Physiotherapy clinics need a tabletop machine that moves a relaxed wrist slowly and repeatedly between two set angles after injury or surgery. It must give flexion and extension, deviation to either side, and forearm rotation, for left and right hands. A therapist sets it up for each patient and changes exercise without tools. The patient sits beside it for up to an hour, several times a day, and must be able to stop it at once with the free hand. If the patient resists, it must back off. It must hold its position if power fails.

The machine is used indoors and wiped down between patients, and spills must not reach live parts. It is sold through dealers, whose technicians repair it with hand tools. It takes a standard IEC 60320 C13 mains cord.

The maker has a general metal and assembly shop with finishing and electrical test. Its regular suppliers cover plastics, rubber, castings, textiles, gears, electronics and standard machine parts.

| Need | Target or limit |
|---|---|
| Yearly volume | 250 |
| Flexion and extension | 90° one way, 50° the other, either hand |
| Deviation | 60° one way, 30° the other, either hand |
| Forearm rotation | 90° each way |
| Speed | 30 to 210° a minute |
| Torque at the wrist | 6.8 N m |
| Weight resting at the hand | 5 kg |
| Wrist width | 40 to 65 mm |
| Wrist axis to middle of palm | 55 to 90 mm |
| Height, set for flexion | 300 mm at most |
| Table space, swing included, cords aside | 650 x 650 mm |
| Mass, all accessories | 10 kg at most |
| Supply | 220 V, 50 Hz, 100 W at most |
| Safety | IEC 60601-1 |

---

**Three exercises from one shaft**

Flexion and deviation can share a vertical axis under the wrist: the hand grips an upright bar for one and a level bar for the other. Forearm rotation needs a horizontal axis. A second output would need its own gearing, bearings, stops and angle sensor. I lay the box on its side instead, on three side feet, and the one shaft becomes horizontal. A different yoke then goes on the shaft, and the forearm cradle moves to a bar that plugs into a second socket.

Height decides what goes under the hand. The grip's yoke is 126 mm tall, which leaves 174 of the 300 for everything below it. A planetary gearmotor standing under the shaft would be about 100 tall. With 41 mm of bearings and 16 mm of shaft head above it and a floor below, the arm would lie near 165 and the grip's top near 320. It would also need a brake. A worm gearmotor lying flat is 42 high and locks itself. The box top comes to 104, the arm's underside to 112 and the hand strap's top to about 268.

**Torque, and feeling the patient resist**

The flat 50:1 worm unit gives 4 N m, too little if coupled directly. A 5M belt from 20 to 40 teeth doubles it to 8; with 15% held back for belt and bearings, that leaves 6.8 N m. At 100:1 overall and a worm efficiency of about 0.35, the motor must give 8 / 35 = 0.23 N m. It is rated 0.59 at 2 A, so the driver's 0.85 A gives about 0.25, a thin margin. Motor speed runs from 8 to 58 rpm.

Motor current would be the simple measure of resistance, but friction in the worm hides the patient's push. I hang the gearmotor on a bracket that swings about a pillar and is held by a load cell. The pillar stands on the belt's centre line, so preload passes through the pivot and only torque reaches the cell. At 6.8 N m the two belt runs differ by 6.8 / 0.0318 = 214 N. They pass about 24 mm from the pillar and the cell sits 82 mm from it, so the cell reads about 62 N of its 200. The gearmotor is turned 2° about its shaft, which keeps its motor 3 mm clear of the deck's flange; a touch there would bypass the cell.

The controller reverses at the set force. A separate comparator cuts the drive at 7.6 N m without the processor. A cam trips a limit switch near 93° each way and meets a steel stop at 97°.

The 15 mm shaft runs in two 6002 bearings, 32 mm between centres. Five kilograms at the longest reach of 103 mm tilts it with 5 N m, or 158 N a bearing. A belt pull of some 300 N, 28 mm below the lower one, adds about 570 N there, and the trip's 155 N at the grip, 112 mm above the upper one, another 540. That makes 1.3 kN; its static rating is near 2.8 kN. Two dowels 24 mm apart drive the arm, at 7.6 / 0.024 = 317 N each. A third, smaller dowel keeps the arm from going on backwards.

**Holding hand and forearm**

A post rising straight from the arm to the grip would be shorter, but it couldn't turn the grip level or suit different hands without two more adjustments. My arm passes under the hand and rises in front of it. There a 14 mm spindle slides and turns in a boss, and one knob clamps both movements. The grip sits 49 to 103 mm from the wrist axis. The cost is swing: the spindle's end reaches 273 mm from the pivot, so the full sweep is 547 mm across.

The arm's worst case is the shortest reach, where 7.6 N m becomes 155 N at the grip. That twists the upright with 155 x 0.15 = 23 N m. On a 30 x 5 strip it makes about 103 MPa in shear, so I use S355; S235 would leave too little once the payload's bending is added.

The cradle is bent steel on a 16 mm post. Its floor is at 142, 4 mm above the arm's knob. Two padded screws close on the forearm behind the wrist, with a gap of 16 to 72 mm. Only 31 mm behind the wrist axis, the pads would lie in the fingers' path beyond 30°, and a cradle that slides could be left there. So a single hole in its cheek clamps it to a square bar, with the pads 71 mm behind the axis.

**A box for 250 a year**

Injection moulds for a 296 mm housing don't suit 250 a year, and a folded steel box has seams that are hard to wipe. I vacuum form two ABS shells. Only the inside of such a shell is exact, so the chassis, the sockets and the output's seal seat there. A moulded EPDM band laps the joint, and the lower rim floats 3 mm under its web to absorb the forming error.

The patient's loads go through a 2.5 mm steel tray and a 3 mm steel deck, both laser cut and bent. The shells only pass them on to the feet: through the floor when upright, and through the side walls when the box lies on its side, where their stiffness is to be tested. At this volume the shafts, sockets and housing are turned from bar, with the screw holes of the last two drilled in jigs. Steel parts that are handled are stainless or powder coated, and the wrist pads are closed-cell foam. Both post sockets are plugged from below, so a small spill stops there.

Gearmotor, belt, pulleys, bearings, load cell, knobs and the enclosed 65 W medical supply are bought. The fused inlet has a two-pole switch, and the earth has its own stud. No wire goes to the arm. A handset on a coiled lead has five keys, and any of them stops the drive. Its holder keeps it 12 mm above the table, so that it slides out over the far foot's strip.

**Order of building, and repair**

The supply and main board go on the tray. Shaft, switches, gearmotor, belt and angle sensor are built under the deck as one unit, which slides in from the side and takes four screws. The pillar's foot is then screwed to the tray. The shells follow, held below by the feet and the far foot's strip and above by two ring nuts, then the arm, grip, cradle and handset. A technician reaches the drive by the same steps backwards. Belt tension is set through holes in the tray.

**Check against the brief**

- Angles: met at the shaft, ±90° before the switches. The large wrist angles need the cradle right back. I estimate over 30 mm of room for the upright grip and over 10 for the level one, to be tested. Nothing would sense a cradle left forward, and the drive would carry the fingers into the pads, so it clamps only right back. The hold at small angles and in rotation, with the pads behind the wrist, is still to be tried.
- Speed: met, 30 to 210° a minute.
- Torque: to be tested; 6.8 N m by calculation, with little margin in the motor. At the 7.6 N m trip the worm unit briefly gives 7.6 / (2 x 0.85) = 4.5 N m, above its rated 4, and needs 0.26 N m from a motor set to give 0.25. Before release the driver's current must go up, and the supplier confirm that peak or a stronger unit go in.
- 5 kg at the hand: strong enough, with 59 MPa of bending beside the upright's 103 in shear, together 188 of 355; and by calculation it stands. With the arm at 90° to the far side and full reach, the weight hangs 79 mm outside the four feet under the box: 49 N x 0.079 = 3.9 N m. The 8 kg machine lies at most about 50 mm inside them, which is no more than 3.9, so on those four it would rock. A 28 x 3 steel strip under the floor therefore carries a fifth foot on the far side, 138 mm from the box's middle line and so further out than the weight, at 132. Past the line from that foot to the far rear one the weight hangs only 10 mm, or 0.5 N m, while the machine lies at least 50 mm inside it and holds with 3.9. The fifth foot takes at most 3.9 / 0.082 = 48 N, which bends the strip about 0.9 mm and tilts the box some 0.6°. The give of floor and feet adds to that; it is to be tested, and so is a patient leaning on the grip as well. On its side the box relies on the rotation bar, which lies on the table under the hand; to be tested.
- Wrist width: to be tested. The gap of 16 to 72 mm spans the 40 to 65, but the pads close on the forearm, and a broad one is still to be tried. Palm distance: met, 49 to 103 mm.
- Height: met, about 268 mm.
- Table space: met, about 547 x 545 mm, or 635 x 575 with the unused rotation parts laid behind the box.
- Mass: met, 8 kg set for flexion and an estimated 0.9 kg more for the rotation parts.
- Supply: met; 65 W at 85% efficiency draws 76 W, and the C14 inlet takes the standard cord.
- Stopping and holding: any key stops it while the lead is whole, and the worm holds it. A key pulls a core low, so a broken core would disable the stop unnoticed; the circuit must be changed to stop on a break. Backing off is to be tested. On its side the load cell also carries the gearmotor's weight, so for rotation the controller must correct the reading, and shifts the trip's zero by one fixed step. A tilt switch must do that instead, to keep the trip free of the processor.
- Tool-free change: met, by knobs alone.
- Spills and IEC 60601-1: to be tested.
- Wiping down: shells, metal and pads allow it, the fabric straps don't; they need a wipeable material or a fresh set for each patient, for which the hand straps' sewn ends must hook on too.
- Hour-long sessions: not shown; the motor's heat in the box and the worm's wear have to be worked out.

design.py (build123d, millimetres) builds the pieces and their assembly, and ends with product, the parts list, where each made piece names the folder of its shop programs. Its other words: bodies: what moves as one, the first standing still; joins: how the copies of a body hold; joints: a tree, each at 0 in the pose drawn; after: joints that move first; holds_by: the pair that keeps a setting, or hand, or load; stops: copies that meet at the end of a range; couples: gears, screws, belts and cables; cables: drawn only; order: each copy with the way it comes from, and how far; show: about six seconds of the product at work; comes_out: pulls right out; beside: lies by the product; bends: pressed aside as the other moves; carries: the load of its use; yearly: how many are made in a year; spec: the ratings, loads, sizes and flows of such a product; turn: leaves its place by turning; drives: what moves each axis; tools: tool points with their payload; tolerances: datums, sizes and fits that matter, by piece. Part 1 of 4:

FILE: design.py
"""Tabletop passive motion machine for the wrist.

One driven output does all three exercises. Upright, it swings the arm: flexion and extension with the
grip upright, deviation with the grip level. The cradle is set in height on its post. It
clamps to the slider between its cheeks in one place only, so far back that its pads and their knobs
stay out of the hand's sweep. For pronation and supination the box is laid on its three side
feet, which turns the output horizontal. The rotation yoke, with a grip of its own, goes on the output's
drive pins in the arm's place, and the cradle moves to the slider of the rotation bar, whose post goes in
the front socket. No change needs a tool. Bar and rotation yoke lie behind the box while they are not in use.
"""

from functools import cache
from itertools import pairwise
from math import acos, cos, degrees, hypot, pi, radians, sin, sqrt, tan

from build123d import *


# ---------------------------------------------------------------- sizes: housing
BOX_L, BOX_W, BOX_R = 296, 158, 25  # at the rims
BOTTOM_Z, WAIST_Z, TOP_Z = 4, 58, 104
WALL, DRAFT = 2.5, 3  # the mean wall; only a shell's inside is exact, and everything seats on that
BEVEL_ANGLE, BEVEL_FRONT, BEVEL_REAR, BEVEL_BLEND = 40, 8, 21, 10
BEVEL_RUN_OUT = (0, 60)  # x between which the wide bevel of the rear half narrows
BAND_H, BAND_T, BAND_EDGE = 19, 2.3, 1.8
BAND_WEB_T, BAND_GROOVE, RIM_FLOAT = 2, 4, 3  # an H section; the lower rim floats this far under its web, which takes up the forming tolerance
BAND_LIP_T, BAND_LIP_SPAN = 1.5, (-8, 11)  # the inner lip stands higher than the outer face
EAVES_Y, EAVES_OUT, EAVES_T, EAVES_RISE, EAVES_KERB = (-41, 51), 8, 2, 2.5, 2  # a gable that leads drips past both plugs
LOWER_RIM_Z, UPPER_RIM_Z = WAIST_Z - RIM_FLOAT, WAIST_Z + BAND_WEB_T
LOWER_H, UPPER_H = LOWER_RIM_Z - BOTTOM_Z, TOP_Z - UPPER_RIM_Z
FLOOR_Z, CEILING_Z = BOTTOM_Z + WALL, TOP_Z - WALL
FEET = [(x, side * y) for x, y in ((-120, 41), (98.5, 54)) for side in (-1, 1)]  # as far out as the flat of the floor goes
FOOT_D, FOOT_SEAT, FOOT_HOLE = 20, 1, 5.5
FOOT_FACE_D, FOOT_FLOOR = 21, 2  # the floor is spot-faced to this thickness, so that the screw takes the whole nut
FOOT_H = FLOOR_Z - FOOT_FLOOR
OUTRIGGER_X, OUTRIGGER_W, OUTRIGGER_T, OUTRIGGER_SPAN = 124, 28, 3, (-6, 150)  # a strip under the floor, beside the far front foot; y from, to
OUTRIGGER_SCREWS = [(OUTRIGGER_X, 4), (OUTRIGGER_X, 40)]
OUTRIGGER_Z = BOTTOM_Z - OUTRIGGER_T  # its underside, and so the thickness of its pad
OUTRIGGER_PAD_D, OUTRIGGER_PAD_Y = 20, 138  # further out than the payload ever hangs
SIDE_FEET = [(-100, 35), (94, 35), (-3, 81)]  # x, z
SIDE_FOOT_D, SIDE_FOOT_H = 15, 6
GROMMET_D, GROMMET_HOLE, GROMMET_LIP = 21, 17, 2
VENT_D, VENTS = 4, [(x, y) for x in (-14, -4, 6) for y in (12, 22, 32)]  # in the floor

# ---------------------------------------------------------------- sizes: axes
LINE_Y = 29  # the forearm, the output and the rear socket lie on this line
PIVOT_X = 83
PIVOT = (PIVOT_X, LINE_Y)
SWING, LEVER_ANGLE, STOP_ANGLE = 90, 87.5, 97  # the cam meets a limit switch's lever, and trips it near 93
REAR_SOCKET, FRONT_SOCKET = (-99, LINE_Y), (77, -45)
CLAMP_Z = 84

# ---------------------------------------------------------------- sizes: swing arm and grip
ARM_Z, ARM_W, ARM_T, ARM_BEND_R = 112, 30, 5, 7.5
ARM_FLAT, ARM_RISE, ARM_REACH = 59, 7.5, 201  # flat run, slope after it, pivot to the upright's outer face
HEAD_D = 34
DRIVE_PIN_D, DRIVE_PIN_L, DRIVE_PIN_PROUD, DRIVE_PCD, DRIVE_HOLE = 5, 12, 4, 24, 5.1  # two dowels in the head drive arm or yoke
KEY_PIN, KEY_PIN_D, KEY_PIN_HOLE = (-12.5, 0), 3, 3.5  # a third dowel, on which a reversed arm can't seat
TENON_D, TENON_FLATS, TENON_H, TENON_PLAY = 10, 8.2, 3.5, 0.2  # sets the yoke to the spindle's flats
GRIP_Z = 203
BOSS_X, BOSS_L, BOSS_D, BOSS_BORE = 267, 31, 20, 14
BOSS_SEAT = 8  # the clamp nut's seat above the boss's axis
GRIP_KNOB_X = 286
SPINDLE_D, SPINDLE_L, SPINDLE_FLAT = 13.94, 85, 6.4
YOKE_X, YOKE_W, YOKE_T, YOKE_H, YOKE_BEND_R = 239, 20, 4, 126, 4
YOKE_BACK, YOKE_SLOPE = 40, 23  # height of the upright back; how far the sloping parts run in
GRIP_DEPTH, GRIP_D, GRIP_CORE_D = 81, 20, 14
GRIP_L = YOKE_H - 2 * YOKE_T
PADDLE_Y, PADDLE_TIP, PADDLE_L, PADDLE_TAPER, PADDLE_R = 21, 17, 38, 18, 8  # the ends widen on the far side, for the strap
HAND_STRAP_W, HAND_SLOT_Y, HAND_SLOT_W, HAND_SLOT_SHIFT = 25, 14.5, 4, 2
HAND_T, HAND_HALF, HAND_R = 30, 29, 15  # the hand under the strap, and half the flat of its back
STRAP_T, STRAP_PLAY = 1.5, 0.05
REACH_OUT, REACH_IN = BOSS_X - YOKE_X, YOKE_X + SPINDLE_L - BOSS_X - BOSS_L

# ---------------------------------------------------------------- sizes: cradle (x from CRADLE_BACK behind the post, z from the floor's underside)
CRADLE_Z, CRADLE_T, CRADLE_BEND_R = 142, 2.5, 3
CRADLE_REAR, CRADLE_FRONT, CRADLE_HALF, CRADLE_RIM = -33, 180, 32, 10.5
REAR_TAB_L, REAR_TAB_FOOT, REAR_TAB_TOP, REAR_TAB_ANGLE = 66, 12, 49, 66
FRONT_TAB_L, FRONT_TAB_FOOT, FRONT_TAB_TOP, TAB_R = 59, 19, 55, 7
STRAP_W, STRAP_SLOT_L, STRAP_SLOT_W, STRAP_SLOT_UP, STRAP_TOP = 31, 32, 9, 28, 78
STRAP_PAD, STRAP_PAD_R, STRAP_PAD_DOWN = (60, 24, 4), 8, 20  # under the strap's far shoulder, so far down from the top
RING_L, RING_W, RING_WIRE = 40, 12, 3
CHEEK_REAR, CHEEK_L, CHEEK_H, CHEEK_T = -10, 82, 29, 3
SLIDER_L, SLIDER_W, SLIDER_PLAY, CRADLE_BACK = 40, 20, 0.5, 40  # square bar between the cheeks; how far back the cradle is clamped on it
SLIDER_STUD_X, SLIDER_STUD_DROP = 12, 13  # the cradle knob's place, from the post and under the cradle's floor
LINER_T = 4
PAD_X, PAD_Z, PAD_GAP, PAD_GAP_OPEN = 151, 46, 36, 72
PAD_W, PAD_T, PAD_R, PAD_TOP, PAD_CURL = 58, 6, 12, 49, 13  # the top from the screw's axis; below its disc a pad curls in under the wrist
DISC_D, DISC_RIM = 58, 2
DISC_T, DISC_HUB_D, DISC_POCKET_D, DISC_WEB = 6, 24, 24, 3.5  # the hub, and room to push the retaining clip on from the side
PAD_JOURNAL_D, PAD_CLIP_D, CENTRE_D = 5, 4, 3
PAD_KNOB_Y = 67  # from the cradle's middle to the knob's hub
POST_D, POST_FLAT, POST_LIFT = 15.94, 6.5, 15  # the clamp screw holds it up to POST_LIFT above its seat
POST_TENON, POST_TENON_L, POST_SLOT = 9.9, 23, (23, 10)  # across its flats, its length; the slot in a socket's floor
SPIGOT_D, SPIGOT_L = 12, 3  # locates a post for welding
NUT_H, NUT_SPIGOT = 6, 1.5

# ---------------------------------------------------------------- sizes: sockets and knobs
SOCKET_D, SOCKET_BORE, SOCKET_FLANGE, SOCKET_FLOOR, SOCKET_L = 42, 16, 17, 17, 43  # lengths below the deck
SOCKET_TAIL_D, SOCKET_PLUG_D, SOCKET_PLUG_T, SOCKET_RECESS = 30, 25, 2, 2.5  # expansion plug DIN 470
SOCKET_PILOT_D, SOCKET_NECK_D, SOCKET_NECK_PITCH, SOCKET_PCD = 24, 20, 1, 34
RING_NUT_D, RING_NUT_H, RING_NUT_PCD, RING_NUT_HOLE = 30, 4.5, 25, 2
STUB_D, STUB_END_X, CLAMP_THREAD_L, KNOB_THREAD_L = 14, 164, 18, 11
BIG_KNOB_D, GRIP_KNOB_D, PAD_KNOB_D, KNOB_BODY, KNOB_HUB, GRIP_KNOB_HUB = 50, 45, 42, 15, 6, 3
GRIP_KNOB_STUD, ARM_KNOB_STUD = 14, 16
CRADLE_KNOB_D, CRADLE_KNOB_HUB, CRADLE_KNOB_STUD = 40, 32, 14  # its long hub brings it out from under the cradle
RELIEF_D = 6.2  # behind an M8 thread

# ---------------------------------------------------------------- sizes: rotation bar and rotation yoke, all of it
BAR_W, BAR_T, BAR_BEND_R, BAR_REACH, STAND_D = 30, 4, 4, 331, 16
BAR_FACE_Z, BAR_HEAD = 111, 12  # its upright stands close to the box and ends this far above the post
ROTATION_BACK, ROTATION_SLOPE, ROTATION_DEPTH = 48, 44, 90  # the long slopes pass the upright with 25 of room for a finger
LYING_Z = round(BOX_W / 2 - (LOWER_RIM_Z - SIDE_FEET[0][1]) * tan(radians(DRAFT)) + SIDE_FOOT_H)  # the box's middle above the table, on its side feet
BAR_POST_Z = LYING_Z + FRONT_SOCKET[1]
BAR_SHIFT = (PIVOT_X - FRONT_SOCKET[0]) / 2  # post and stand lie this far to either side, which brings the cradle in line with the output
STAND_L = LYING_Z + LINE_Y - PAD_Z - SLIDER_W - BAR_T  # brings the pads level with the output
BAR_LAID_AT, BAR_LAID_TURN, YOKE_LAID_AT, YOKE_LAID_TURN = (-220, 270), 160, (20, 320), 70

# ---------------------------------------------------------------- sizes: chassis, all of it
TRAY_T, TRAY_BEND_R, TRAY_X, TRAY_HALF, TRAY_FLANGE = 2.5, 2.5, 136, 48, 17
TRAY_Z = FLOOR_Z + TRAY_T
TRAY_WINGS = [(30, 127, -61), (84, 113, 61)]  # from x, to x, out to y: under the main board, and for the far front foot
HOLDER_TAB_X, HOLDER_TAB_Z, HOLDER_TAB_R = (20, 45), (22, 47.5), 3  # from, to: where a tab of the floor lies on the shell's far wall, behind the handset holder
STUB_NOTCH, STUB_NOTCH_Z = 18, CLAMP_Z - STUB_D / 2 - 0.6  # the clamp screws pass the end walls, which catch them under a knock
KEY_HOLE = 7  # a hexagon key reaches the gearmotor's screws through the floor, and a board screw through the front flange
TRAY_WINDOWS, WALL_WINDOW = [((-50, 0), (28, 64)), ((79, -33), (64, 28))], (48, 44)  # middle and size: under supply and main board; in the front wall
DECK_Z, DECK_T, DECK_BEND_R, DECK_HALF, DECK_FLANGE = 94, 3, 3, 63, 34  # DECK_Z is its underside
DECK_TOP = DECK_Z + DECK_T
DECK_FLANGE_X = (-112, 46)  # from, to
DECK_WINDOW, WINDOW_CORNER = ((-22, -6), (88, 64)), 10  # middle and size: lets the motor's heat rise
DECK_SCREWS = [(-124, -38), (-124, 8), (124, -24), (124, 38)]
EARTH_STUD, LUG_T, TOOTHED_T = (-84, -41), 0.8, 0.5
LEAD_CLIPS = [(22, -25), (22, 25)]  # keep two leads down, under the belt
CLINCH_HOLE = {3: 4.2, 4: 5.4}
STANDOFF_H, BOARD_T = 6, 1.6
BOARD_Z = FLOOR_Z + STANDOFF_H

# ---------------------------------------------------------------- sizes: drive, all of it
SHAFT_D, SHAFT_END_Z, SHAFT_SHOULDER_D, HEAD_Z = 15, 17, 19, 100
JOURNAL_D, PULLEY_SEAT_D = SHAFT_D + 0.01, SHAFT_D - 0.02  # tight in the bearings, a slip fit in cam and pulley
BEARING_D, BEARING_W, BEARING_SPACER_L, CAM_SPACER_L = 32, 9, 23, 5  # 6002
PULLEY_Z, PULLEY_W, PULLEY_HUB = 21, 20, 1
CAM_Z, CAM_T, CAM_HUB_R, CAM_FINGER_R, CAM_FINGER_W = PULLEY_Z + PULLEY_W + PULLEY_HUB, 8, 17, 30, 10
LOWER_BEARING_Z = CAM_Z + CAM_T + CAM_SPACER_L
UPPER_BEARING_Z = LOWER_BEARING_Z + BEARING_W + BEARING_SPACER_L
HOUSING_D, HOUSING_PILOT_D, HOUSING_PCD, HOUSING_LIP, HOUSING_TOP_Z = 62, 42, 53, 2, 99.4
HOUSING_Z = LOWER_BEARING_Z - HOUSING_LIP
HOUSING_SPIGOT_D, HOUSING_SPIGOT_H = 36, 1.8  # centres the switch plate, and with it the angle encoder
CIRCLIP_Z, CIRCLIP_T, CIRCLIP_GROOVE = UPPER_BEARING_Z + BEARING_W + 0.2, 1.2, (33.7, 1.3)  # DIN 472 size 32
SHAFT_CLIP_Z, SHAFT_CLIP_GROOVE = PULLEY_Z - 1.8, (12, 1.4)  # DIN 6799 size 12
KEY_W, KEY_L, KEY_Z, KEY_SINK = 5, 22, 27.8, 3  # DIN 6885 A 5 x 5 x 22
MOTOR_KEY_W, MOTOR_KEY_L, MOTOR_KEY_Z, MOTOR_KEY_SINK = 3, 20, 24, 1.8  # DIN 6885 A 3 x 3 x 20
MAGNET_D, MAGNET_H = 6, 2.5
WIPER_BORE, WIPER_T = HEAD_D - 1, 3  # as cut: the shell squeezes it by 30%
SWITCH_CORNER, SWITCH_BODY, SWITCH_T, SWITCH_HOLES = (27, 12), (19.8, 10.2), 6.4, [(5.15, 7.3), (14.65, 7.3)]  # the holes from that corner
SWITCH_PLATE_T, STOP_PCD, STOP_HEAD_D = 2, 48, 8.5
BELT_PITCH, BELT_L, BELT_W, BELT_BACK, BELT_ANGLE = 5, 350, 15, 1.7, 210  # HTD 5M
OUTPUT_TEETH, MOTOR_TEETH, WORM_RATIO = 40, 20, 50
BELT_STEP = (OUTPUT_TEETH - MOTOR_TEETH) * BELT_PITCH / pi
BELT_FREE = BELT_L - (OUTPUT_TEETH + MOTOR_TEETH) * BELT_PITCH / 2
BELT_CENTRES = (BELT_FREE + sqrt(BELT_FREE**2 - 2 * BELT_STEP**2)) / 4
MOTOR_SHAFT_D, GEARBOX_W, GEARBOX_HOLES, WORM_OFFSET, MOTOR_W, GEARMOTOR_L = 10, 46, 34, 17, 42, 133
GEARMOTOR_TURN = -2  # about its shaft: the motor stands clear of the deck's flange, so that it bears on the load cell alone
PILLAR_FROM_PIVOT, PILLAR_D, PILLAR_JOURNAL_D, PILLAR_HEAD_ROOM = 50, 14, 10, 13
BRACKET_Z, BRACKET_T, BRACKET_BEND_R, TENSION_TRAVEL = 46, 4, 4, 3
BRACKET_TOP = BRACKET_Z + BRACKET_T
PIVOT_BEARING_D, PIVOT_BEARING_W, PIVOT_BOSS_D, PIVOT_PCD, PIVOT_LIP_D = 22, 6, 36, 29, 19  # 6900
PIVOT_SPACER_L = (DECK_Z - BRACKET_TOP) / 2 - PIVOT_BEARING_W
CELL_X, CELL_Z, CELL_L, CELL_TAB_W = -42, 73, 25, 20

# ---------------------------------------------------------------- sizes: electrics, all of it
INLET_Y, INLET_Z, INLET_BODY, INLET_SCREW_PITCH, INLET_FLANGE_T = -6, 33, (48, 27.5, 44), 57, 2.5
INLET_WINDOW, WINDOW_R, PLUG_Y = (54, 26), 3.5, 3
JACK_Y, JACK_D, JACK_WINDOW = 38, 12, 16
SUPPLY, SUPPLY_SIZE, SUPPLY_HOLES = (-50, 0), (52, 94, 30), (42, 84)
MAIN_BOARD, MAIN_BOARD_SIZE, MAIN_BOARD_HOLES = (79, -33), (96, 56), (84, 43)
MAIN_SOCKETS = {"24 V": (-42, -10, 9), "0 V": (-42, -6, 9), "motor": (-12, -21, 7), "handset": (9, -22, 6), "load cell": (28, -22, 6),  # x, y and height of the mouth
                "limit A": (-20, 27, 2), "encoder": (22, 27, 2), "limit B": (33, 27, 2)}
SENSOR_BOARD_OUTLINE = [(-14, -15), (44, -15), (44, -4), (-17, 39), (-28, 39), (-28, 12)]  # about the output's axis
SENSOR_POSTS, SENSOR_POST_L, SENSOR_POST_STUD = [(39, -10), (-23, 34)], 37, 5  # it hangs from the switch plate on two spacers, either side of the pulley
BOARD_HOLE, BOARD_R = 3.2, 2

# ---------------------------------------------------------------- sizes: handset (x along it, z through it)
HANDSET_L, HANDSET_W, HANDSET_T, HANDSET_R, HANDSET_WALL = 150, 72, 26, 9, 2.5
HANDSET_TAPER_X, HANDSET_TAIL_W, HANDSET_SPLIT = -15, 50, 11
HANDSET_BOSSES, HANDSET_BOSS_D = [(x, side * y) for x, y in ((63, 26.5), (-56, 17)) for side in (-1, 1)], 7
SCREEN_X, SCREEN_WINDOW, SCREEN_SIZE = 28, (50, 38), (60, 43, 3)
ROUND_KEYS, SQUARE_KEYS, KEY_CAP = [(-16, 19), (-16, 3), (-30, 11)], [(-16, -16), (-30, -16)], 10
LEAD_SOCKET_X, SCREEN_SOCKET = -58, (30, -26)
KEY_POSTS = [(-23, -7), (-23, 19)]  # carry the board under the keys
FASCIA_X, FASCIA_L, FASCIA_W, FASCIA_TAIL_W, FASCIA_T = 12, 106, 58, 50, 0.5
SOUNDER = (-44.5, -14.5)
LEAD_D, SLEEVE_NECK, LEAD_HOLE, CARD_SLOT, HANDSET_SCREW_SEAT = 4, 7, 6.4, (14, 4.2), 4  # the halves squeeze the sleeve's neck
JAW_X, JAW_SIZE, JAW_SEAT, JACKET_END_X = -68.5, (3, 12), 3.3, -66.5  # a jaw in each half grips the lead's jacket
HOLDER_X, HOLDER_W, HOLDER_T, HOLDER_LIP, HOLDER_STAND_OFF = 25, 25, 1.5, 8, 4
HOLDER_PAD, HOLDER_PAD_Y, HOLDER_PAD_FITTED = (21, 14, 4), 29, 3.4  # foam that presses the handset against the lips
HOLDER_SCREW_Z, HOLDER_DROP = (26, 43), 12  # the handset's lower edge lies this far under the first screw, high enough to slide out over the outrigger
HOLDER_HOLE = 4.5  # in the shell, with play for the screws to find the tray

# ISO metric coarse threads and their clearance holes
PITCH = {2: 0.4, 3: 0.5, 4: 0.7, 5: 0.8, 6: 1, 8: 1.25}
CLEAR = {2: 2.4, 3: 3.4, 4: 4.5, 5: 5.5, 6: 6.6, 8: 9}
COUNTERSINK_M4 = 9


# ---------------------------------------------------------------- helpers
BASE = (Align.CENTER, Align.CENTER, Align.MIN)
HANGING = (Align.CENTER, Align.CENTER, Align.MAX)


def polar(radius, angle, centre=(0, 0)):
    return (centre[0] + radius * cos(radians(angle)), centre[1] + radius * sin(radians(angle)))


def bolt_circle(pcd, count, first=45, centre=(0, 0)):
    return [polar(pcd / 2, first + k * 360 / count, centre) for k in range(count)]


def grid(dx, dy, centre=(0, 0)):
    return [(centre[0] + i * dx / 2, centre[1] + j * dy / 2) for i in (-1, 1) for j in (-1, 1)]


def chamfered(outline):
    """A turned outline as (diameter, z) corners; a third number breaks that corner at 45 degrees."""
    corners = []
    for k, (d, z, *edge) in enumerate(outline):
        if not edge:
            corners.append((d, z))
        for other in (outline[k - 1], outline[(k + 1) % len(outline)]) if edge else ():
            share = edge[0] / hypot((other[0] - d) / 2, other[1] - z)
            corners.append((d + (other[0] - d) * share, z + (other[1] - z) * share))
    return corners


def half_section(outline):
    with BuildSketch(Plane.XZ) as section:
        with BuildLine():
            Polyline([(d / 2, z) for d, z in chamfered(outline)], close=True)
        make_face()
    return section.sketch


def turned(outline):
    with BuildPart() as piece:
        revolve(half_section(outline), Axis.Z)
    return piece.part


def tube_outline(bore, d, length, edge=0.3):
    return [(bore, 0, edge), (d, 0, edge), (d, length, edge), (bore, length, edge)]


def tap_drill_depth(d, depth):
    return depth + 3 * PITCH[d]


def tapped_hole(d, depth):
    """What drill and tap take out below z = 0: the thread at its major diameter, the core hole, the drill's point."""
    core, drilled = d - PITCH[d], tap_drill_depth(d, depth)
    return turned([(0, 0), (d, 0), (d, -depth), (core, -depth), (core, -drilled), (0, -drilled - 0.18 * core)])


def beside(points, distance):
    """The polyline that runs at a distance to the left of this one."""
    ways = [(Vector(b) - Vector(a)).normalized() for a, b in pairwise(points)]
    return [Vector(p) + Vector(0, 0, 1).cross(a + b) * (distance / (1 + a.dot(b))) for p, a, b in zip(points, [ways[0], *ways], [*ways, ways[-1]])]


def bent_line(points, radii):
    """Straights through the points, joined by arcs."""
    with BuildLine() as line:
        start = points[0]
        for before, corner, after, radius in zip(points, points[1:], points[2:], radii):
            into, out = (corner - before).normalized(), (after - corner).normalized()
            set_back = radius * into.cross(out).length / (1 + into.dot(out))
            Line(start, corner - into * set_back)
            start = corner + out * set_back
            TangentArc(corner - into * set_back, start, tangent=into)
        Line(start, points[-1])
    return line.line


def strip(plane, points, thickness, radius):
    """Side view of a bent strip: one face runs through the points, the stock lies to their left; inside radius, one or one a bend."""
    front, back = [Vector(p) for p in points], beside(points, thickness)
    radii = radius if isinstance(radius, list) else [radius] * (len(front) - 2)
    outer = [(b - a).cross(c - b).Z > 0 for a, b, c in zip(front, front[1:], front[2:])]
    with BuildSketch(plane) as side:
        with BuildLine():
            add(bent_line(front, [r + thickness * out for r, out in zip(radii, outer)]))
            add(bent_line(back, [r + thickness * (not out) for r, out in zip(radii, outer)]))
            Line(front[0], back[0])
            Line(front[-1], back[-1])
        make_face()
    return side.sketch


def both_sides(half):
    """A section that is symmetric about its middle, from the points of its right half."""
    return [*((-u, v) for u, v in reversed(half)), *half]


def edges_at(piece, points):
    return [piece.edges().sort_by_distance(p)[0] for p in points]


def facing(origin, z_dir, x_dir=None):
    return Location(Plane(origin, x_dir=x_dir, z_dir=z_dir))


def on_wall(way, along, z):
    """The place on a shell's drafted outer wall that looks toward way = (x, y); its z points out."""
    rise = z - UPPER_RIM_Z if z > WAIST_Z else z - LOWER_RIM_Z
    lean, sink = tan(radians(DRAFT)) * rise / abs(rise), abs(rise) * tan(radians(DRAFT))
    origin = (way[0] * (BOX_L / 2 - sink), along, z) if way[0] else (along, way[1] * (BOX_W / 2 - sink), z)
    return facing(origin, (*way, lean), (-way[1], way[0], 0))


# ---------------------------------------------------------------- housing
UPPER_PLACE = Location((0, 0, UPPER_RIM_Z))
LOWER_PLACE = Location((0, 0, LOWER_RIM_Z), (180, 0, 0))
GROMMETS = [on_wall((1, 0), FRONT_SOCKET[1], CLAMP_Z), on_wall((-1, 0), REAR_SOCKET[1], CLAMP_Z)]
HOLDER_SCREWS = [on_wall((0, 1), HOLDER_X, HOLDER_SCREW_Z[0]) * Location((0, z - HOLDER_SCREW_Z[0], 0.05)) for z in HOLDER_SCREW_Z]
OUTPUT_HOLE, NECK_HOLE = HEAD_D + 2, SOCKET_NECK_D + 1.5


def bevel_plan(grow, z):
    """Outline of the bevel at one height: wide in front, drawn in along the rear half."""
    end, front, rear, corner = (size + grow for size in (BOX_L / 2 - BEVEL_FRONT, BOX_W / 2 - BEVEL_FRONT, BOX_W / 2 - BEVEL_REAR, BOX_R - BEVEL_FRONT))
    with BuildSketch(Plane.XY.offset(z)) as plan:
        with BuildLine():
            FilletPolyline((end, 0), (end, front), (BEVEL_RUN_OUT[1], front), radius=corner)
            Spline((BEVEL_RUN_OUT[1], front), (BEVEL_RUN_OUT[0], rear), tangents=[(-1, 0), (-1, 0)])
            FilletPolyline((BEVEL_RUN_OUT[0], rear), (-end, rear), (-end, 0), radius=corner)
            mirror(about=Plane.XZ)
        make_face()
    return plan.sketch


@cache
def shell_body(height, inset=0):
    """A shell as one solid, rim on z = 0; with inset, the room inside it."""
    lean = height * tan(radians(DRAFT)) + inset * tan(radians(BEVEL_ANGLE / 2))
    with BuildPart() as body:
        with BuildSketch():
            RectangleRounded(BOX_L - 2 * inset, BOX_W - 2 * inset, BOX_R - inset)
        extrude(amount=height + 1, taper=DRAFT)
        loft([bevel_plan(drop / tan(radians(BEVEL_ANGLE)) - lean, height - inset - drop) for drop in (height + 1, 0)], ruled=True, mode=Mode.INTERSECT)
        creases = [e for e in body.edges() if e.bounding_box().min.Z > 1 and abs(e.tangent_at(0.5).Z) < 0.45]
        fillet(creases, BEVEL_BLEND - inset)
    return body.part


def make_upper_shell():
    with BuildPart() as shell:
        add(shell_body(UPPER_H))
        add(shell_body(UPPER_H, WALL), mode=Mode.SUBTRACT)
        with BuildSketch(Plane.XY.offset(UPPER_H)):
            with Locations(PIVOT):
                Circle(OUTPUT_HOLE / 2)
            with Locations(REAR_SOCKET, FRONT_SOCKET):
                Circle(NECK_HOLE / 2)
        extrude(amount=-2 * WALL, mode=Mode.SUBTRACT)
        with Locations([UPPER_PLACE.inverse() * place for place in GROMMETS]):
            Cylinder(GROMMET_HOLE / 2, 4 * WALL, mode=Mode.SUBTRACT)
    return shell.part


def make_lower_shell():
    with BuildPart() as shell:
        add(shell_body(LOWER_H))
        add(shell_body(LOWER_H, WALL), mode=Mode.SUBTRACT)
        with BuildSketch(Plane.XY.offset(LOWER_H)):
            with Locations([(x, -y) for x, y in FEET + OUTRIGGER_SCREWS]):
                Circle(FOOT_HOLE / 2)
            with Locations([(x, -y) for x, y in VENTS]):
                Circle(VENT_D / 2)
            with Locations((PILLAR[0], -PILLAR[1])):
                Circle(PILLAR_HEAD_ROOM / 2)
        extrude(amount=-2 * WALL, mode=Mode.SUBTRACT)
        with Locations([(x, -y, LOWER_RIM_Z - FOOT_H) for x, y in FEET]):
            Cylinder(FOOT_FACE_D / 2, WALL, align=BASE, mode=Mode.SUBTRACT)
        with BuildSketch(Plane.YZ.offset(-BOX_L / 2)):  # mains window and handset socket
            with Locations((-INLET_Y, LOWER_RIM_Z - INLET_Z)):
                RectangleRounded(*INLET_WINDOW, WINDOW_R)
            with Locations((-JACK_Y, LOWER_RIM_Z - INLET_Z)):
                Circle(JACK_WINDOW / 2)
        extrude(amount=3 * WALL, mode=Mode.SUBTRACT)
        with Locations([LOWER_PLACE.inverse() * place for place in HOLDER_SCREWS]):
            Cylinder(HOLDER_HOLE / 2, 4 * WALL, mode=Mode.SUBTRACT)
    return shell.part


def make_outrigger():
    """Carries a fifth foot out under the loaded arm on the far side. Origin on its underside, on the box's middle line."""
    near, far = OUTRIGGER_SPAN
    with BuildPart() as outrigger:
        with BuildSketch():
            with Locations((0, (near + far) / 2)):
                RectangleRounded(OUTRIGGER_W, far - near, 7)
        extrude(amount=OUTRIGGER_T)
        with Locations([facing((0, y, 0), (0, 0, -1)) for _, y in OUTRIGGER_SCREWS]):
            CounterSinkHole(CLEAR[4] / 2, COUNTERSINK_M4 / 2, OUTRIGGER_T + 1, 90)
    return outrigger.part


def make_outrigger_pad():
    return turned([(0, 0), (OUTRIGGER_PAD_D, 0), (OUTRIGGER_PAD_D, OUTRIGGER_Z), (0, OUTRIGGER_Z)])


def rim_plan(inset, z):
    with BuildSketch(Plane.XY.offset(z)) as plan:
        RectangleRounded(BOX_L - 2 * inset, BOX_W - 2 * inset, BOX_R - inset)
    return plan.sketch


def gable(x, height):
    near, far = EAVES_Y
    with BuildSketch(Plane.YZ.offset(x)) as section:
        Polygon((near, 0), (far, 0), (far, height), ((near + far) / 2, height + EAVES_RISE), (near, height), align=None)
    return section.sketch


def make_waist_band():
    """Endless, and sealed to the upper shell, whose wall it hugs; it laps the lower shell like a roof tile. Origin under its web."""
    rear = -BOX_L / 2 - BAND_T
    with BuildPart() as band:
        extrude(rim_plan(-BAND_T, 0), amount=BAND_H / 2, both=True)
        fillet(band.edges().group_by(Axis.Z)[0] + band.edges().group_by(Axis.Z)[-1], BAND_EDGE)
        extrude(rim_plan(0, BAND_WEB_T), amount=BAND_H, taper=DRAFT, mode=Mode.SUBTRACT)
        extrude(rim_plan(0, 0), amount=-BAND_H, mode=Mode.SUBTRACT)
        extrude(rim_plan(BAND_GROOVE, BAND_LIP_SPAN[0]), amount=BAND_LIP_SPAN[1] - BAND_LIP_SPAN[0])
        extrude(rim_plan(BAND_GROOVE + BAND_LIP_T, 0), amount=BAND_H, both=True, mode=Mode.SUBTRACT)
        extrude(gable(rear, EAVES_T), amount=-EAVES_OUT)
        extrude(gable(rear - EAVES_OUT, EAVES_T + EAVES_KERB), amount=EAVES_KERB)
    return band.part


RING_NUT_OUTLINE = [(SOCKET_NECK_D, 0), (RING_NUT_D, 0, 0.3), (RING_NUT_D, RING_NUT_H, 0.8), (SOCKET_NECK_D, RING_NUT_H)]
RING_NUT_HOLES = bolt_circle(RING_NUT_PCD, 2, 0)


def make_ring_nut():
    """Draws the upper shell down on a socket's shoulder, and keeps three threads on a crown of full sheet gauge; two holes for a pin spanner."""
    with BuildPart() as nut:
        revolve(half_section(RING_NUT_OUTLINE), Axis.Z)
        with Locations(RING_NUT_HOLES):
            Hole(RING_NUT_HOLE / 2)
    return nut.part


def clamp_length(socket):
    return STUB_END_X - abs(socket[0]) - POST_FLAT


def clamp_screw_outline(length):
    """M8 at both ends, each with its relief; the tip is on z = 0, the knob sits on the shoulder at z = length."""
    end = length + KNOB_THREAD_L
    return [(0, 0), (8, 0, 1), (8, CLAMP_THREAD_L - 3), (RELIEF_D, CLAMP_THREAD_L - 3), (RELIEF_D, CLAMP_THREAD_L), (STUB_D, CLAMP_THREAD_L, 0.5),
            (STUB_D, length, 0.5), (RELIEF_D, length), (RELIEF_D, length + 3), (8, length + 3), (8, end, 1), (0, end)]


def make_front_clamp_screw():
    return turned(clamp_screw_outline(clamp_length(FRONT_SOCKET)))


def make_rear_clamp_screw():
    return turned(clamp_screw_outline(clamp_length(REAR_SOCKET)))


# ---------------------------------------------------------------- swing arm
BOSS_UP = GRIP_Z - ARM_Z
DRIVE_PINS = bolt_circle(DRIVE_PCD, 2, 90)  # across the box at mid travel, so one above the other when it lies on its side


def make_swing_arm():
    """Origin on the pivot, under the root."""
    corner = (ARM_REACH, (ARM_REACH - ARM_FLAT) * tan(radians(ARM_RISE)))
    with BuildPart() as arm:
        extrude(strip(Plane.XZ, [(0, 0), (ARM_FLAT, 0), corner, (ARM_REACH, BOSS_UP - 2)], ARM_T, ARM_BEND_R), amount=ARM_W / 2, both=True)
        Cylinder(HEAD_D / 2, ARM_T, align=BASE)
        chamfer(edges_at(arm, [(ARM_REACH - ARM_T / 2, side * ARM_W / 2, BOSS_UP - 2) for side in (-1, 1)]), 3)
        Hole(CLEAR[8] / 2)
        with Locations(DRIVE_PINS):
            Hole(DRIVE_HOLE / 2)
        with Locations(KEY_PIN):
            Hole(KEY_PIN_HOLE / 2)
        with BuildSketch(Plane.YZ.offset(ARM_REACH)):  # saddle for the boss
            with Locations((0, BOSS_UP)):
                Circle(BOSS_D / 2)
        extrude(amount=-ARM_T, mode=Mode.SUBTRACT)
    return arm.part


BOSS_OUTLINE = tube_outline(BOSS_BORE, BOSS_D, BOSS_L, 0.5)
BOSS_NUT_Z = GRIP_KNOB_X - BOSS_X


def weld_nut_sizes(d):
    """Across the body, and across the spigot that locates it."""
    return d + 6, d + 3


def weld_nut_outline(d, height):
    body, spigot = weld_nut_sizes(d)
    return [(d, -NUT_SPIGOT), (spigot - 0.1, -NUT_SPIGOT, 0.3), (spigot - 0.1, 0), (body, 0), (body, height, 0.8), (d, height)]


def make_clamp_boss():
    body, spigot = weld_nut_sizes(6)
    with BuildPart() as boss:
        revolve(half_section(BOSS_OUTLINE), Axis.Z)
        with Locations(facing((BOSS_SEAT, 0, BOSS_NUT_Z), (1, 0, 0))):
            Cylinder(body / 2 + 0.1, BOSS_D, align=BASE, mode=Mode.SUBTRACT)
            Cylinder(spigot / 2, BOSS_SEAT, align=HANGING, mode=Mode.SUBTRACT)
    return boss.part


CLAMP_NUT_OUTLINE = [(d, max(z, -0.8), *edge) for d, z, *edge in weld_nut_outline(6, NUT_H + 2)]


def make_clamp_nut():
    return turned(CLAMP_NUT_OUTLINE)


# ---------------------------------------------------------------- grip
TENON_RELIEF_D, TENON_RELIEF = TENON_D - 0.6, (-0.8, 0)
SPINDLE_OUTLINE = [(0, -TENON_H), (TENON_D, -TENON_H, 0.3), (TENON_D, TENON_RELIEF[0]), *((TENON_RELIEF_D, z) for z in TENON_RELIEF),
                   (SPINDLE_D, 0, 0.2), (SPINDLE_D, SPINDLE_L, 0.5), (0, SPINDLE_L)]
SPINDLE_FLATS = (BOSS_NUT_Z - 5, SPINDLE_L - BOSS_L + BOSS_NUT_Z + 5)  # from, to: wherever the knob can bear
END_THREAD = 14


def make_spindle():
    """Along z from the shoulder on which the yoke seats; three flats set the grip upright for either hand, or level."""
    with BuildPart() as spindle:
        revolve(half_section(SPINDLE_OUTLINE), Axis.Z)
        with Locations([(0, side * TENON_FLATS, 0) for side in (-1, 1)]):
            Box(2 * TENON_D, TENON_FLATS, TENON_H, align=HANGING, mode=Mode.SUBTRACT)
        with Locations((0, 0, SPINDLE_FLATS[0])), PolarLocations(SPINDLE_FLAT + 1, 3, 180, 270):
            Box(2, SPINDLE_D, SPINDLE_FLATS[1] - SPINDLE_FLATS[0], align=BASE, mode=Mode.SUBTRACT)
        with Locations((0, 0, SPINDLE_L)):
            add(tapped_hole(8, END_THREAD), mode=Mode.SUBTRACT)
        with Locations(facing((0, 0, -TENON_H), (0, 0, -1))):
            add(tapped_hole(6, END_THREAD), mode=Mode.SUBTRACT)
    return spindle.part


def bare_yoke(back, slope, depth):
    """Origin in the middle of the back, on its outside."""
    tip = -depth - PADDLE_TIP
    upper, neck = [(0, back / 2), (-slope, YOKE_H / 2), (tip, YOKE_H / 2)], tip + PADDLE_L
    with BuildPart() as yoke:
        extrude(strip(Plane.XZ, [*((x, -z) for x, z in reversed(upper)), *upper], YOKE_T, YOKE_BEND_R), amount=PADDLE_Y, both=True)
        with BuildSketch():
            with BuildLine():
                FilletPolyline((1, -YOKE_W / 2), (tip, -YOKE_W / 2), (tip, PADDLE_Y), (neck, PADDLE_Y), (neck + PADDLE_TAPER, YOKE_W / 2), (1, YOKE_W / 2), radius=PADDLE_R)
                Line((1, YOKE_W / 2), (1, -YOKE_W / 2))
            make_face()
            with Locations((HAND_SLOT_SHIFT - depth, HAND_SLOT_Y)):
                RectangleRounded(HAND_STRAP_W + 2, HAND_SLOT_W, 1, mode=Mode.SUBTRACT)
        extrude(amount=YOKE_H, both=True, mode=Mode.INTERSECT)
        with Locations([facing((-depth, 0, side * YOKE_H / 2), (0, 0, side)) for side in (-1, 1)]):
            CounterSinkHole(CLEAR[4] / 2, COUNTERSINK_M4 / 2, YOKE_T + 1, 90)
    return yoke.part


def make_yoke():
    """Stays on the spindle, half a turn of which brings the strap round for the other hand."""
    with BuildPart() as yoke:
        add(bare_yoke(YOKE_BACK, YOKE_SLOPE, GRIP_DEPTH))
        with BuildSketch(Plane.YZ):  # takes the spindle's tenon
            Circle((TENON_D + TENON_PLAY) / 2)
            Rectangle(TENON_FLATS + TENON_PLAY, 2 * TENON_D, mode=Mode.INTERSECT)
        extrude(amount=-YOKE_T, mode=Mode.SUBTRACT)
    return yoke.part


YOKE_PIN_HOLES = [(0, 0, side * DRIVE_PCD / 2) for side in (-1, 1)]


def make_rotation_yoke():
    """Goes on the drive pins under the arm knob, grip upright at mid travel. It clears the key pin either way round, for either hand."""
    with BuildPart() as yoke:
        add(bare_yoke(ROTATION_BACK, ROTATION_SLOPE, ROTATION_DEPTH))
        with Locations(facing((0, 0, 0), (1, 0, 0))):
            Hole(CLEAR[8] / 2, YOKE_T)
        with Locations([facing(p, (1, 0, 0)) for p in YOKE_PIN_HOLES]):
            Hole(DRIVE_HOLE / 2, YOKE_T)
    return yoke.part


GRIP_CORE_OUTLINE = [(0, 0), (GRIP_CORE_D, 0, 0.5), (GRIP_CORE_D, GRIP_L, 0.5), (0, GRIP_L)]
GRIP_THREAD = 10


def make_grip_core():
    with BuildPart() as core:
        revolve(half_section(GRIP_CORE_OUTLINE), Axis.Z)
        with Locations((0, 0, GRIP_L), facing((0, 0, 0), (0, 0, -1))):
            add(tapped_hole(4, GRIP_THREAD), mode=Mode.SUBTRACT)
    return core.part


SLEEVE_L, SLEEVE_BORE = GRIP_L - 1, GRIP_CORE_D + 0.1


def make_grip_sleeve():
    with BuildPart() as sleeve:
        Cylinder(GRIP_D / 2, SLEEVE_L)
        Hole(SLEEVE_BORE / 2)
    return sleeve.part


STRAP_EDGE_Y, STRAP_SLOT_Y, STRAP_TURN_Z = PADDLE_Y + 0.5, HAND_SLOT_Y + HAND_SLOT_W / 2 - 0.5, YOKE_H / 2 + 0.5
OVER_HAND = [(STRAP_SLOT_Y, STRAP_TURN_Z - 6), *((GRIP_D / 2 + HAND_T + STRAP_T, side * HAND_HALF) for side in (1, -1)), (STRAP_SLOT_Y, 6 - STRAP_TURN_Z)]  # the strap's outer face
TAIL_END_Z, SEAM_END_Z, HOOK_UP = -20, -21.5, 0.4  # where the two ends lie; the share of the slope that the hook tape covers


def lapped(out, side, end_z):
    """An end of the hand strap: out through its slot, over the paddle's edge, and back along the strap, so far outside it."""
    slope, corner = beside(OVER_HAND, out)[:2]
    edge = slope + (corner - slope) * ((STRAP_EDGE_Y - slope.X) / (corner.X - slope.X))
    return [(y, side * z) for y, z in ((STRAP_SLOT_Y, STRAP_TURN_Z), (STRAP_EDGE_Y, STRAP_TURN_Z), (edge.X, edge.Y), (corner.X, corner.Y), (corner.X, side * end_z))]


def make_hand_strap():
    """Webbing with loops on both faces, round the back of the hand. The lower end is box-stitched to it; the upper one is drawn tight and hooks on."""
    tail = STRAP_T + 2 * STRAP_PLAY
    points = [*reversed(lapped(STRAP_PLAY, -1, SEAM_END_Z)), *reversed(OVER_HAND), *lapped(tail, 1, TAIL_END_Z)]
    radii = [HAND_R + STRAP_T + STRAP_PLAY, *[STRAP_T] * 4, HAND_R, HAND_R, *[STRAP_T] * 4, HAND_R + STRAP_T + tail]
    with BuildPart() as strap:
        extrude(strip(Plane.YZ, points, STRAP_T, radii), amount=HAND_STRAP_W / 2, both=True)
    return strap.part


def make_hand_strap_hook():
    """Sewn under the free end. Its 16 cm2 hold 140 N, and the turn over the paddle leaves it 60 N at the peak torque."""
    slope, corner = beside(OVER_HAND, STRAP_PLAY)[:2]
    with BuildPart() as hook:
        extrude(strip(Plane.YZ, [corner + (slope - corner) * HOOK_UP, corner, (corner.X, TAIL_END_Z)], STRAP_T, HAND_R + STRAP_T + STRAP_PLAY), amount=HAND_STRAP_W / 2, both=True)
    return hook.part


# ---------------------------------------------------------------- cradle
RIM = (CRADLE_HALF + CRADLE_RIM, CRADLE_RIM)
REAR_CREASE = (CRADLE_HALF + REAR_TAB_FOOT, REAR_TAB_FOOT)
REAR_TAB_H = (REAR_TAB_TOP - REAR_TAB_FOOT) / sin(radians(REAR_TAB_ANGLE))
FRONT_TAB_Y = CRADLE_HALF + FRONT_TAB_FOOT
STRAP_X = CRADLE_REAR + REAR_TAB_L / 2


def on_rear_tab(up, out=0):
    """(y, z) of a point so far up the rear tab from its crease, and so far outside its outer face."""
    return polar(out, REAR_TAB_ANGLE - 90, polar(up, REAR_TAB_ANGLE, REAR_CREASE))


def rear_tab_place(side, up, out=0):
    (y, z), (ny, nz) = on_rear_tab(up, out), polar(1, REAR_TAB_ANGLE - 90)
    return facing((STRAP_X, side * y, z), (0, side * ny, nz), (-side, 0, 0))


def cradle_section(x, half, inset=0, thickness=CRADLE_T, radius=CRADLE_BEND_R):
    return strip(Plane.YZ.offset(x), beside(both_sides([(CRADLE_HALF, 0), *half]), inset), thickness, radius)


def rear_tab_corners(up, out):
    y, z = on_rear_tab(up, out)
    return [(x, side * y, z) for x in (CRADLE_REAR, CRADLE_REAR + REAR_TAB_L) for side in (-1, 1)]


def make_cradle():
    """Origin under the floor, CRADLE_BACK behind the post."""
    front = CRADLE_FRONT - FRONT_TAB_L
    with BuildPart() as cradle:
        extrude(cradle_section(CRADLE_REAR, [RIM]), amount=CRADLE_FRONT - CRADLE_REAR, dir=(1, 0, 0))
        extrude(cradle_section(CRADLE_REAR, [REAR_CREASE, on_rear_tab(REAR_TAB_H)]), amount=REAR_TAB_L, dir=(1, 0, 0))
        extrude(cradle_section(front, [(FRONT_TAB_Y, FRONT_TAB_FOOT), (FRONT_TAB_Y, FRONT_TAB_TOP)]), amount=FRONT_TAB_L, dir=(1, 0, 0))
        front_corners = [(x, side * (FRONT_TAB_Y - CRADLE_T / 2), FRONT_TAB_TOP) for x in (front, CRADLE_FRONT) for side in (-1, 1)]
        fillet(edges_at(cradle, rear_tab_corners(REAR_TAB_H, -CRADLE_T / 2) + front_corners), TAB_R)
        with BuildSketch(*[rear_tab_place(side, STRAP_SLOT_UP) for side in (-1, 1)]):
            RectangleRounded(STRAP_SLOT_L, STRAP_SLOT_W, 1.5)
        extrude(amount=-CRADLE_T, mode=Mode.SUBTRACT)
        with Locations(facing((PAD_X, 0, PAD_Z), (0, 1, 0))):
            Hole(weld_nut_sizes(8)[1] / 2)
    return cradle.part


def make_cradle_cheek():
    with BuildPart() as cheek:
        with BuildSketch() as side:
            Rectangle(CHEEK_L, CHEEK_H, align=(Align.MIN, Align.MAX))
            fillet(side.vertices().group_by(Axis.Y)[0], TAB_R)
        extrude(amount=CHEEK_T)
    return cheek.part


def make_drilled_cheek():
    """The far cheek, which the cradle knob clamps to the slider. Its one hole leaves the cradle no place but right back."""
    with BuildPart() as cheek:
        add(make_cradle_cheek())
        with Locations((SLIDER_STUD_X + CRADLE_BACK - CHEEK_REAR, -SLIDER_STUD_DROP)):
            Hole(CLEAR[6] / 2)
    return cheek.part


SLIDER_THREAD, SLIDER_SEAT = 13, (SPIGOT_D + 0.2, SPIGOT_L + 0.5)
SLIDER_STUD = (SLIDER_STUD_X, SLIDER_W / 2, SLIDER_W - SLIDER_STUD_DROP)


def make_slider():
    """Origin on the post's shoulder. The cradle's floor lies on it, and the cheeks take the forearm's side load."""
    with BuildPart() as slider:
        with BuildSketch(Plane.YZ.offset(CHEEK_REAR)):
            RectangleRounded(SLIDER_W, SLIDER_W, 1, align=(Align.CENTER, Align.MIN))
        extrude(amount=SLIDER_L)
        Cylinder(SLIDER_SEAT[0] / 2, SLIDER_SEAT[1], align=BASE, mode=Mode.SUBTRACT)
        with Locations(facing(SLIDER_STUD, (0, 1, 0))):
            add(tapped_hole(6, SLIDER_THREAD), mode=Mode.SUBTRACT)
    return slider.part


POST_END_Z, SLIDER_Z = DECK_Z - SOCKET_FLOOR - POST_TENON_L, CRADLE_Z - SLIDER_W
POST_L = SLIDER_Z - POST_END_Z
POST_FLAT_SPAN = (CLAMP_Z - POST_END_Z - POST_LIFT - 4, CLAMP_Z - POST_END_Z + 5)  # from, to: its lower end meets the clamp screw's tip at full height
POST_RELIEF_D, POST_RELIEF = 15, (POST_TENON_L - 0.5, POST_TENON_L + 0.5)  # clears the corner of the socket's bore


def post_outline(length):
    return [(0, 0), (POST_D, 0, 1), (POST_D, POST_RELIEF[0]), *((POST_RELIEF_D, z) for z in POST_RELIEF), (POST_D, POST_RELIEF[1]), (POST_D, length, 0.3),
            (SPIGOT_D, length), (SPIGOT_D, length + SPIGOT_L, 0.5), (0, length + SPIGOT_L)]


def keyed_post(length, flat):
    """The tenon keeps it from turning at any height; the clamp screw bears on the flat."""
    with BuildPart() as post:
        revolve(half_section(post_outline(length)), Axis.Z)
        with Locations([(0, side * POST_TENON, 0) for side in (-1, 1)]):
            Box(POST_D, POST_TENON, POST_TENON_L, align=BASE, mode=Mode.SUBTRACT)
        with Locations((-POST_FLAT, 0, flat[0])):
            Box(POST_D, POST_D, flat[1] - flat[0], align=(Align.MAX, Align.CENTER, Align.MIN), mode=Mode.SUBTRACT)
    return post.part


def make_post():
    """Carries the cradle in the rear socket."""
    return keyed_post(POST_L, POST_FLAT_SPAN)


PAD_NUT_OUTLINE = weld_nut_outline(8, NUT_H)


def make_pad_nut():
    return turned(PAD_NUT_OUTLINE)


def make_liner():
    up = REAR_TAB_H - 4
    with BuildPart() as liner:
        sizes = dict(inset=CRADLE_T, thickness=LINER_T, radius=LINER_T)
        extrude(cradle_section(CRADLE_REAR, [(RIM[0] - 0.5, RIM[1] - 0.5)], **sizes), amount=PAD_X - PAD_W / 2 - 2 - CRADLE_REAR, dir=(1, 0, 0))
        extrude(cradle_section(CRADLE_REAR, [REAR_CREASE, on_rear_tab(up)], **sizes), amount=REAR_TAB_L, dir=(1, 0, 0))
        fillet(edges_at(liner, rear_tab_corners(up, -CRADLE_T - LINER_T / 2)), TAB_R)
        with BuildSketch(*[rear_tab_place(side, STRAP_SLOT_UP, -CRADLE_T) for side in (-1, 1)]):
            RectangleRounded(STRAP_SLOT_L, STRAP_SLOT_W, 1.5)
        extrude(amount=-LINER_T, mode=Mode.SUBTRACT)
    return liner.part

STRAP_INNER, ARCH_R, SHOULDER_R, FLAP_DOWN = -CRADLE_T - LINER_T - 0.1, 30, 10, 0.55  # the last is the share of the opposite slope that an end covers
STRAP_LOOP, STRAP_LAYER = 2.3, 3.3  # half the loop round a ring; how far the far end lies above the near one
UNDER_ARCH = both_sides([(13, STRAP_TOP - 2 * STRAP_T - STRAP_LAYER), *(on_rear_tab(up, STRAP_INNER - 2 * STRAP_T - STRAP_PLAY) for up in (REAR_TAB_H + 3, 0))])


def strap_end(side, rise):
    """An end of the forearm strap: out through its tab, round the ring, and back over the top, raised by so much."""
    turns = ((-STRAP_LOOP, STRAP_INNER - STRAP_T - STRAP_PLAY), (-STRAP_LOOP, RING_WIRE + 0.1), (STRAP_LOOP, RING_WIRE + 0.1), (STRAP_LOOP, STRAP_INNER - STRAP_T))
    through = [Vector(on_rear_tab(STRAP_SLOT_UP + up, out)) for up, out in turns]
    near, near_top, far_top, far = (p + Vector(0, rise) for p in beside(UNDER_ARCH, 2 * STRAP_T + STRAP_PLAY)[1:-1])
    shoulder = Axis(far_top, far - far_top).intersect(Axis(through[-1], polar(1, REAR_TAB_ANGLE)))
    return [(side * p.X, p.Y) for p in (*through, shoulder, far_top, near_top, near_top + (near - near_top) * FLAP_DOWN)]


def make_forearm_strap():
    """Webbing with loops on both faces, for forearms 57 to 118 across. Both ends are drawn tight: the near one hooks on the arch, the far one on top of it."""
    points = [*reversed(strap_end(1, STRAP_LAYER)), *reversed(beside(UNDER_ARCH, STRAP_T)[1:-1]), *strap_end(-1, 0)]
    half = [ARCH_R, SHOULDER_R, *[STRAP_T] * 4, SHOULDER_R + STRAP_T + STRAP_PLAY, *[ARCH_R + 2 * STRAP_T + STRAP_PLAY] * 2]
    with BuildPart() as strap:
        extrude(strip(Plane.YZ, points, STRAP_T, [*reversed(half), *half]), amount=STRAP_W / 2, both=True)
    return strap.part


def make_forearm_strap_hook():
    """Sewn under each end."""
    out = STRAP_T + STRAP_PLAY / 2
    top, shoulder = beside(UNDER_ARCH, out)[3:5]
    end = top + (shoulder - top) * FLAP_DOWN
    with BuildPart() as hook:
        extrude(strip(Plane.YZ, both_sides([(top.X, top.Y), (end.X, end.Y)]), STRAP_T, ARCH_R + out), amount=STRAP_W / 2, both=True)
    return hook.part


def make_strap_pad():
    with BuildPart() as pad:
        with BuildSketch():
            RectangleRounded(*STRAP_PAD[:2], STRAP_PAD_R)
        extrude(amount=STRAP_PAD[2])
    return pad.part


def under_shoulder(down):
    """On the underside of the forearm strap's far slope, z toward the arm."""
    top, shoulder = (Vector(0, *p) for p in UNDER_ARCH[3:5])
    way = (shoulder - top).normalized()
    return facing(top + way * down, way.cross(Vector(1, 0, 0)), (1, 0, 0))


RING_R, RING_DROP = 4, RING_WIRE - RING_W
RING_PATH = [(0.2, RING_DROP), *((x * (RING_L - RING_WIRE) / 2, y * RING_DROP) for x, y in ((1, 1), (1, 0), (-1, 0), (-1, 1))), (-0.2, RING_DROP)]


def make_strap_ring():
    """Origin on the bar that the strap goes round; the butt lies in the other bar, which carries nothing."""
    with BuildPart() as ring:
        with BuildLine() as path:
            FilletPolyline(RING_PATH, radius=RING_R)
        with BuildSketch(Plane((*RING_PATH[0], 0), z_dir=(1, 0, 0))):
            Circle(RING_WIRE / 2)
        sweep(path=path.line)
    return ring.part


DISC_BACK_Y = PAD_GAP / 2 + PAD_T + DISC_T
PAD_SCREW_L = PAD_KNOB_Y + KNOB_THREAD_L + 1 - DISC_BACK_Y
PAD_GROOVE = (-DISC_WEB - 0.15, -DISC_WEB - 0.95)  # DIN 6799 size 4
PAD_SCREW_OUTLINE = [(0, -DISC_T + 0.3), (PAD_JOURNAL_D, -DISC_T + 0.3, 0.3), (PAD_JOURNAL_D, PAD_GROOVE[1]), (PAD_CLIP_D, PAD_GROOVE[1]), (PAD_CLIP_D, PAD_GROOVE[0]),
                     (PAD_JOURNAL_D, PAD_GROOVE[0]), (PAD_JOURNAL_D, 0), (8, 0, 0.6), (8, PAD_SCREW_L, 0.8), (CENTRE_D, PAD_SCREW_L), (0, PAD_SCREW_L - CENTRE_D / 2)]


def make_pad_screw():
    return turned(PAD_SCREW_OUTLINE)


DISC_OUTLINE = [(PAD_JOURNAL_D + 0.2, 0, 0.2), (DISC_HUB_D, 0), (DISC_D, DISC_RIM - DISC_T), (DISC_D, -DISC_T, 0.3), (DISC_POCKET_D, -DISC_T), (DISC_POCKET_D, -DISC_WEB),
                (PAD_JOURNAL_D + 0.2, -DISC_WEB)]


def make_pad_disc():
    """Its back slopes away to a thin rim, so that it clears the cradle's flank when the pads are wide open."""
    return turned(DISC_OUTLINE)


def make_wrist_pad():
    """Origin on the screw's axis, on the face toward the wrist; y is up."""
    tip = (-DISC_D / 2 - PAD_CURL, PAD_T - PAD_CURL)
    with BuildPart() as pad:
        extrude(strip(Plane.YZ, [(PAD_TOP, PAD_T), (-DISC_D / 2, PAD_T), tip], PAD_T, PAD_T), amount=PAD_W / 2, both=True)
        fillet(edges_at(pad, [(side * PAD_W / 2, *end) for end in ((PAD_TOP, PAD_T / 2), polar(PAD_T / 2, -45, tip)) for side in (-1, 1)]), PAD_R)
    return pad.part


# ---------------------------------------------------------------- rotation bar
BAR_POST, BAR_STAND = (0, BAR_SHIFT, BAR_POST_Z), (-BAR_REACH, -BAR_SHIFT, BAR_T)
ROTATION_POST_L, ROTATION_POST_FLAT = BAR_FACE_Z - POST_END_Z, (CLAMP_Z - POST_END_Z - 4, CLAMP_Z - POST_END_Z + 8)


def make_rotation_post():
    """Carries the bar in the front socket; the clamp screw finds its short flat only when it is right home. Plug welded from the far side of the bar."""
    return keyed_post(ROTATION_POST_L, ROTATION_POST_FLAT)


def make_rotation_bar():
    """Lies on the table, well under the yoke's sweep. Origin at the foot of the upright, on the face toward the box."""
    end, top = -BAR_REACH - BAR_W / 2, BAR_POST_Z + BAR_HEAD
    with BuildPart() as bar:
        extrude(strip(Plane.XZ, [(end, 0), (0, 0), (0, top)], BAR_T, BAR_BEND_R), amount=BAR_W / 2, both=True)
        fillet(edges_at(bar, [(x, side * BAR_W / 2, z) for x, z in ((end, BAR_T / 2), (-BAR_T / 2, top)) for side in (-1, 1)]), TAB_R)
        with Locations(facing(BAR_POST, (1, 0, 0)), BAR_STAND):
            Hole(SPIGOT_D / 2 + 0.1, BAR_T)
    return bar.part


STAND_OUTLINE = [(0, -SPIGOT_L), (SPIGOT_D, -SPIGOT_L, 0.5), (SPIGOT_D, 0), (STAND_D, 0), (STAND_D, STAND_L), (SPIGOT_D, STAND_L), (SPIGOT_D, STAND_L + SPIGOT_L, 0.5), (0, STAND_L + SPIGOT_L)]


def make_rotation_stand():
    """Carries the bar's slider, on which the cradle knob clamps the cradle as it does on the post."""
    return turned(STAND_OUTLINE)


# ---------------------------------------------------------------- bought fittings
def star_knob(d, hub, stud=None):
    """Four-lobed knob, its hub on z = 0: with a stud (thread, length), or else a blind M8 insert."""
    with BuildPart() as knob:
        with BuildSketch(Plane.XY.offset(hub)) as star:
            Circle(0.36 * d)
            with PolarLocations(0.32 * d, 4):
                Circle(0.18 * d)
            fillet([v for v in star.vertices() if abs(hypot(v.X, v.Y) - 0.36 * d) < 0.01], 0.2 * d)
        extrude(amount=KNOB_BODY)
        fillet(knob.edges().group_by(Axis.Z)[-1] + knob.edges().group_by(Axis.Z)[0], 2.5)
        Cone(0.19 * d, 0.22 * d, hub, align=BASE)
        if stud:
            Cylinder(stud[0] / 2, stud[1], align=HANGING)
        else:
            Cylinder(4, KNOB_THREAD_L + 1, align=BASE, mode=Mode.SUBTRACT)
    return knob.part
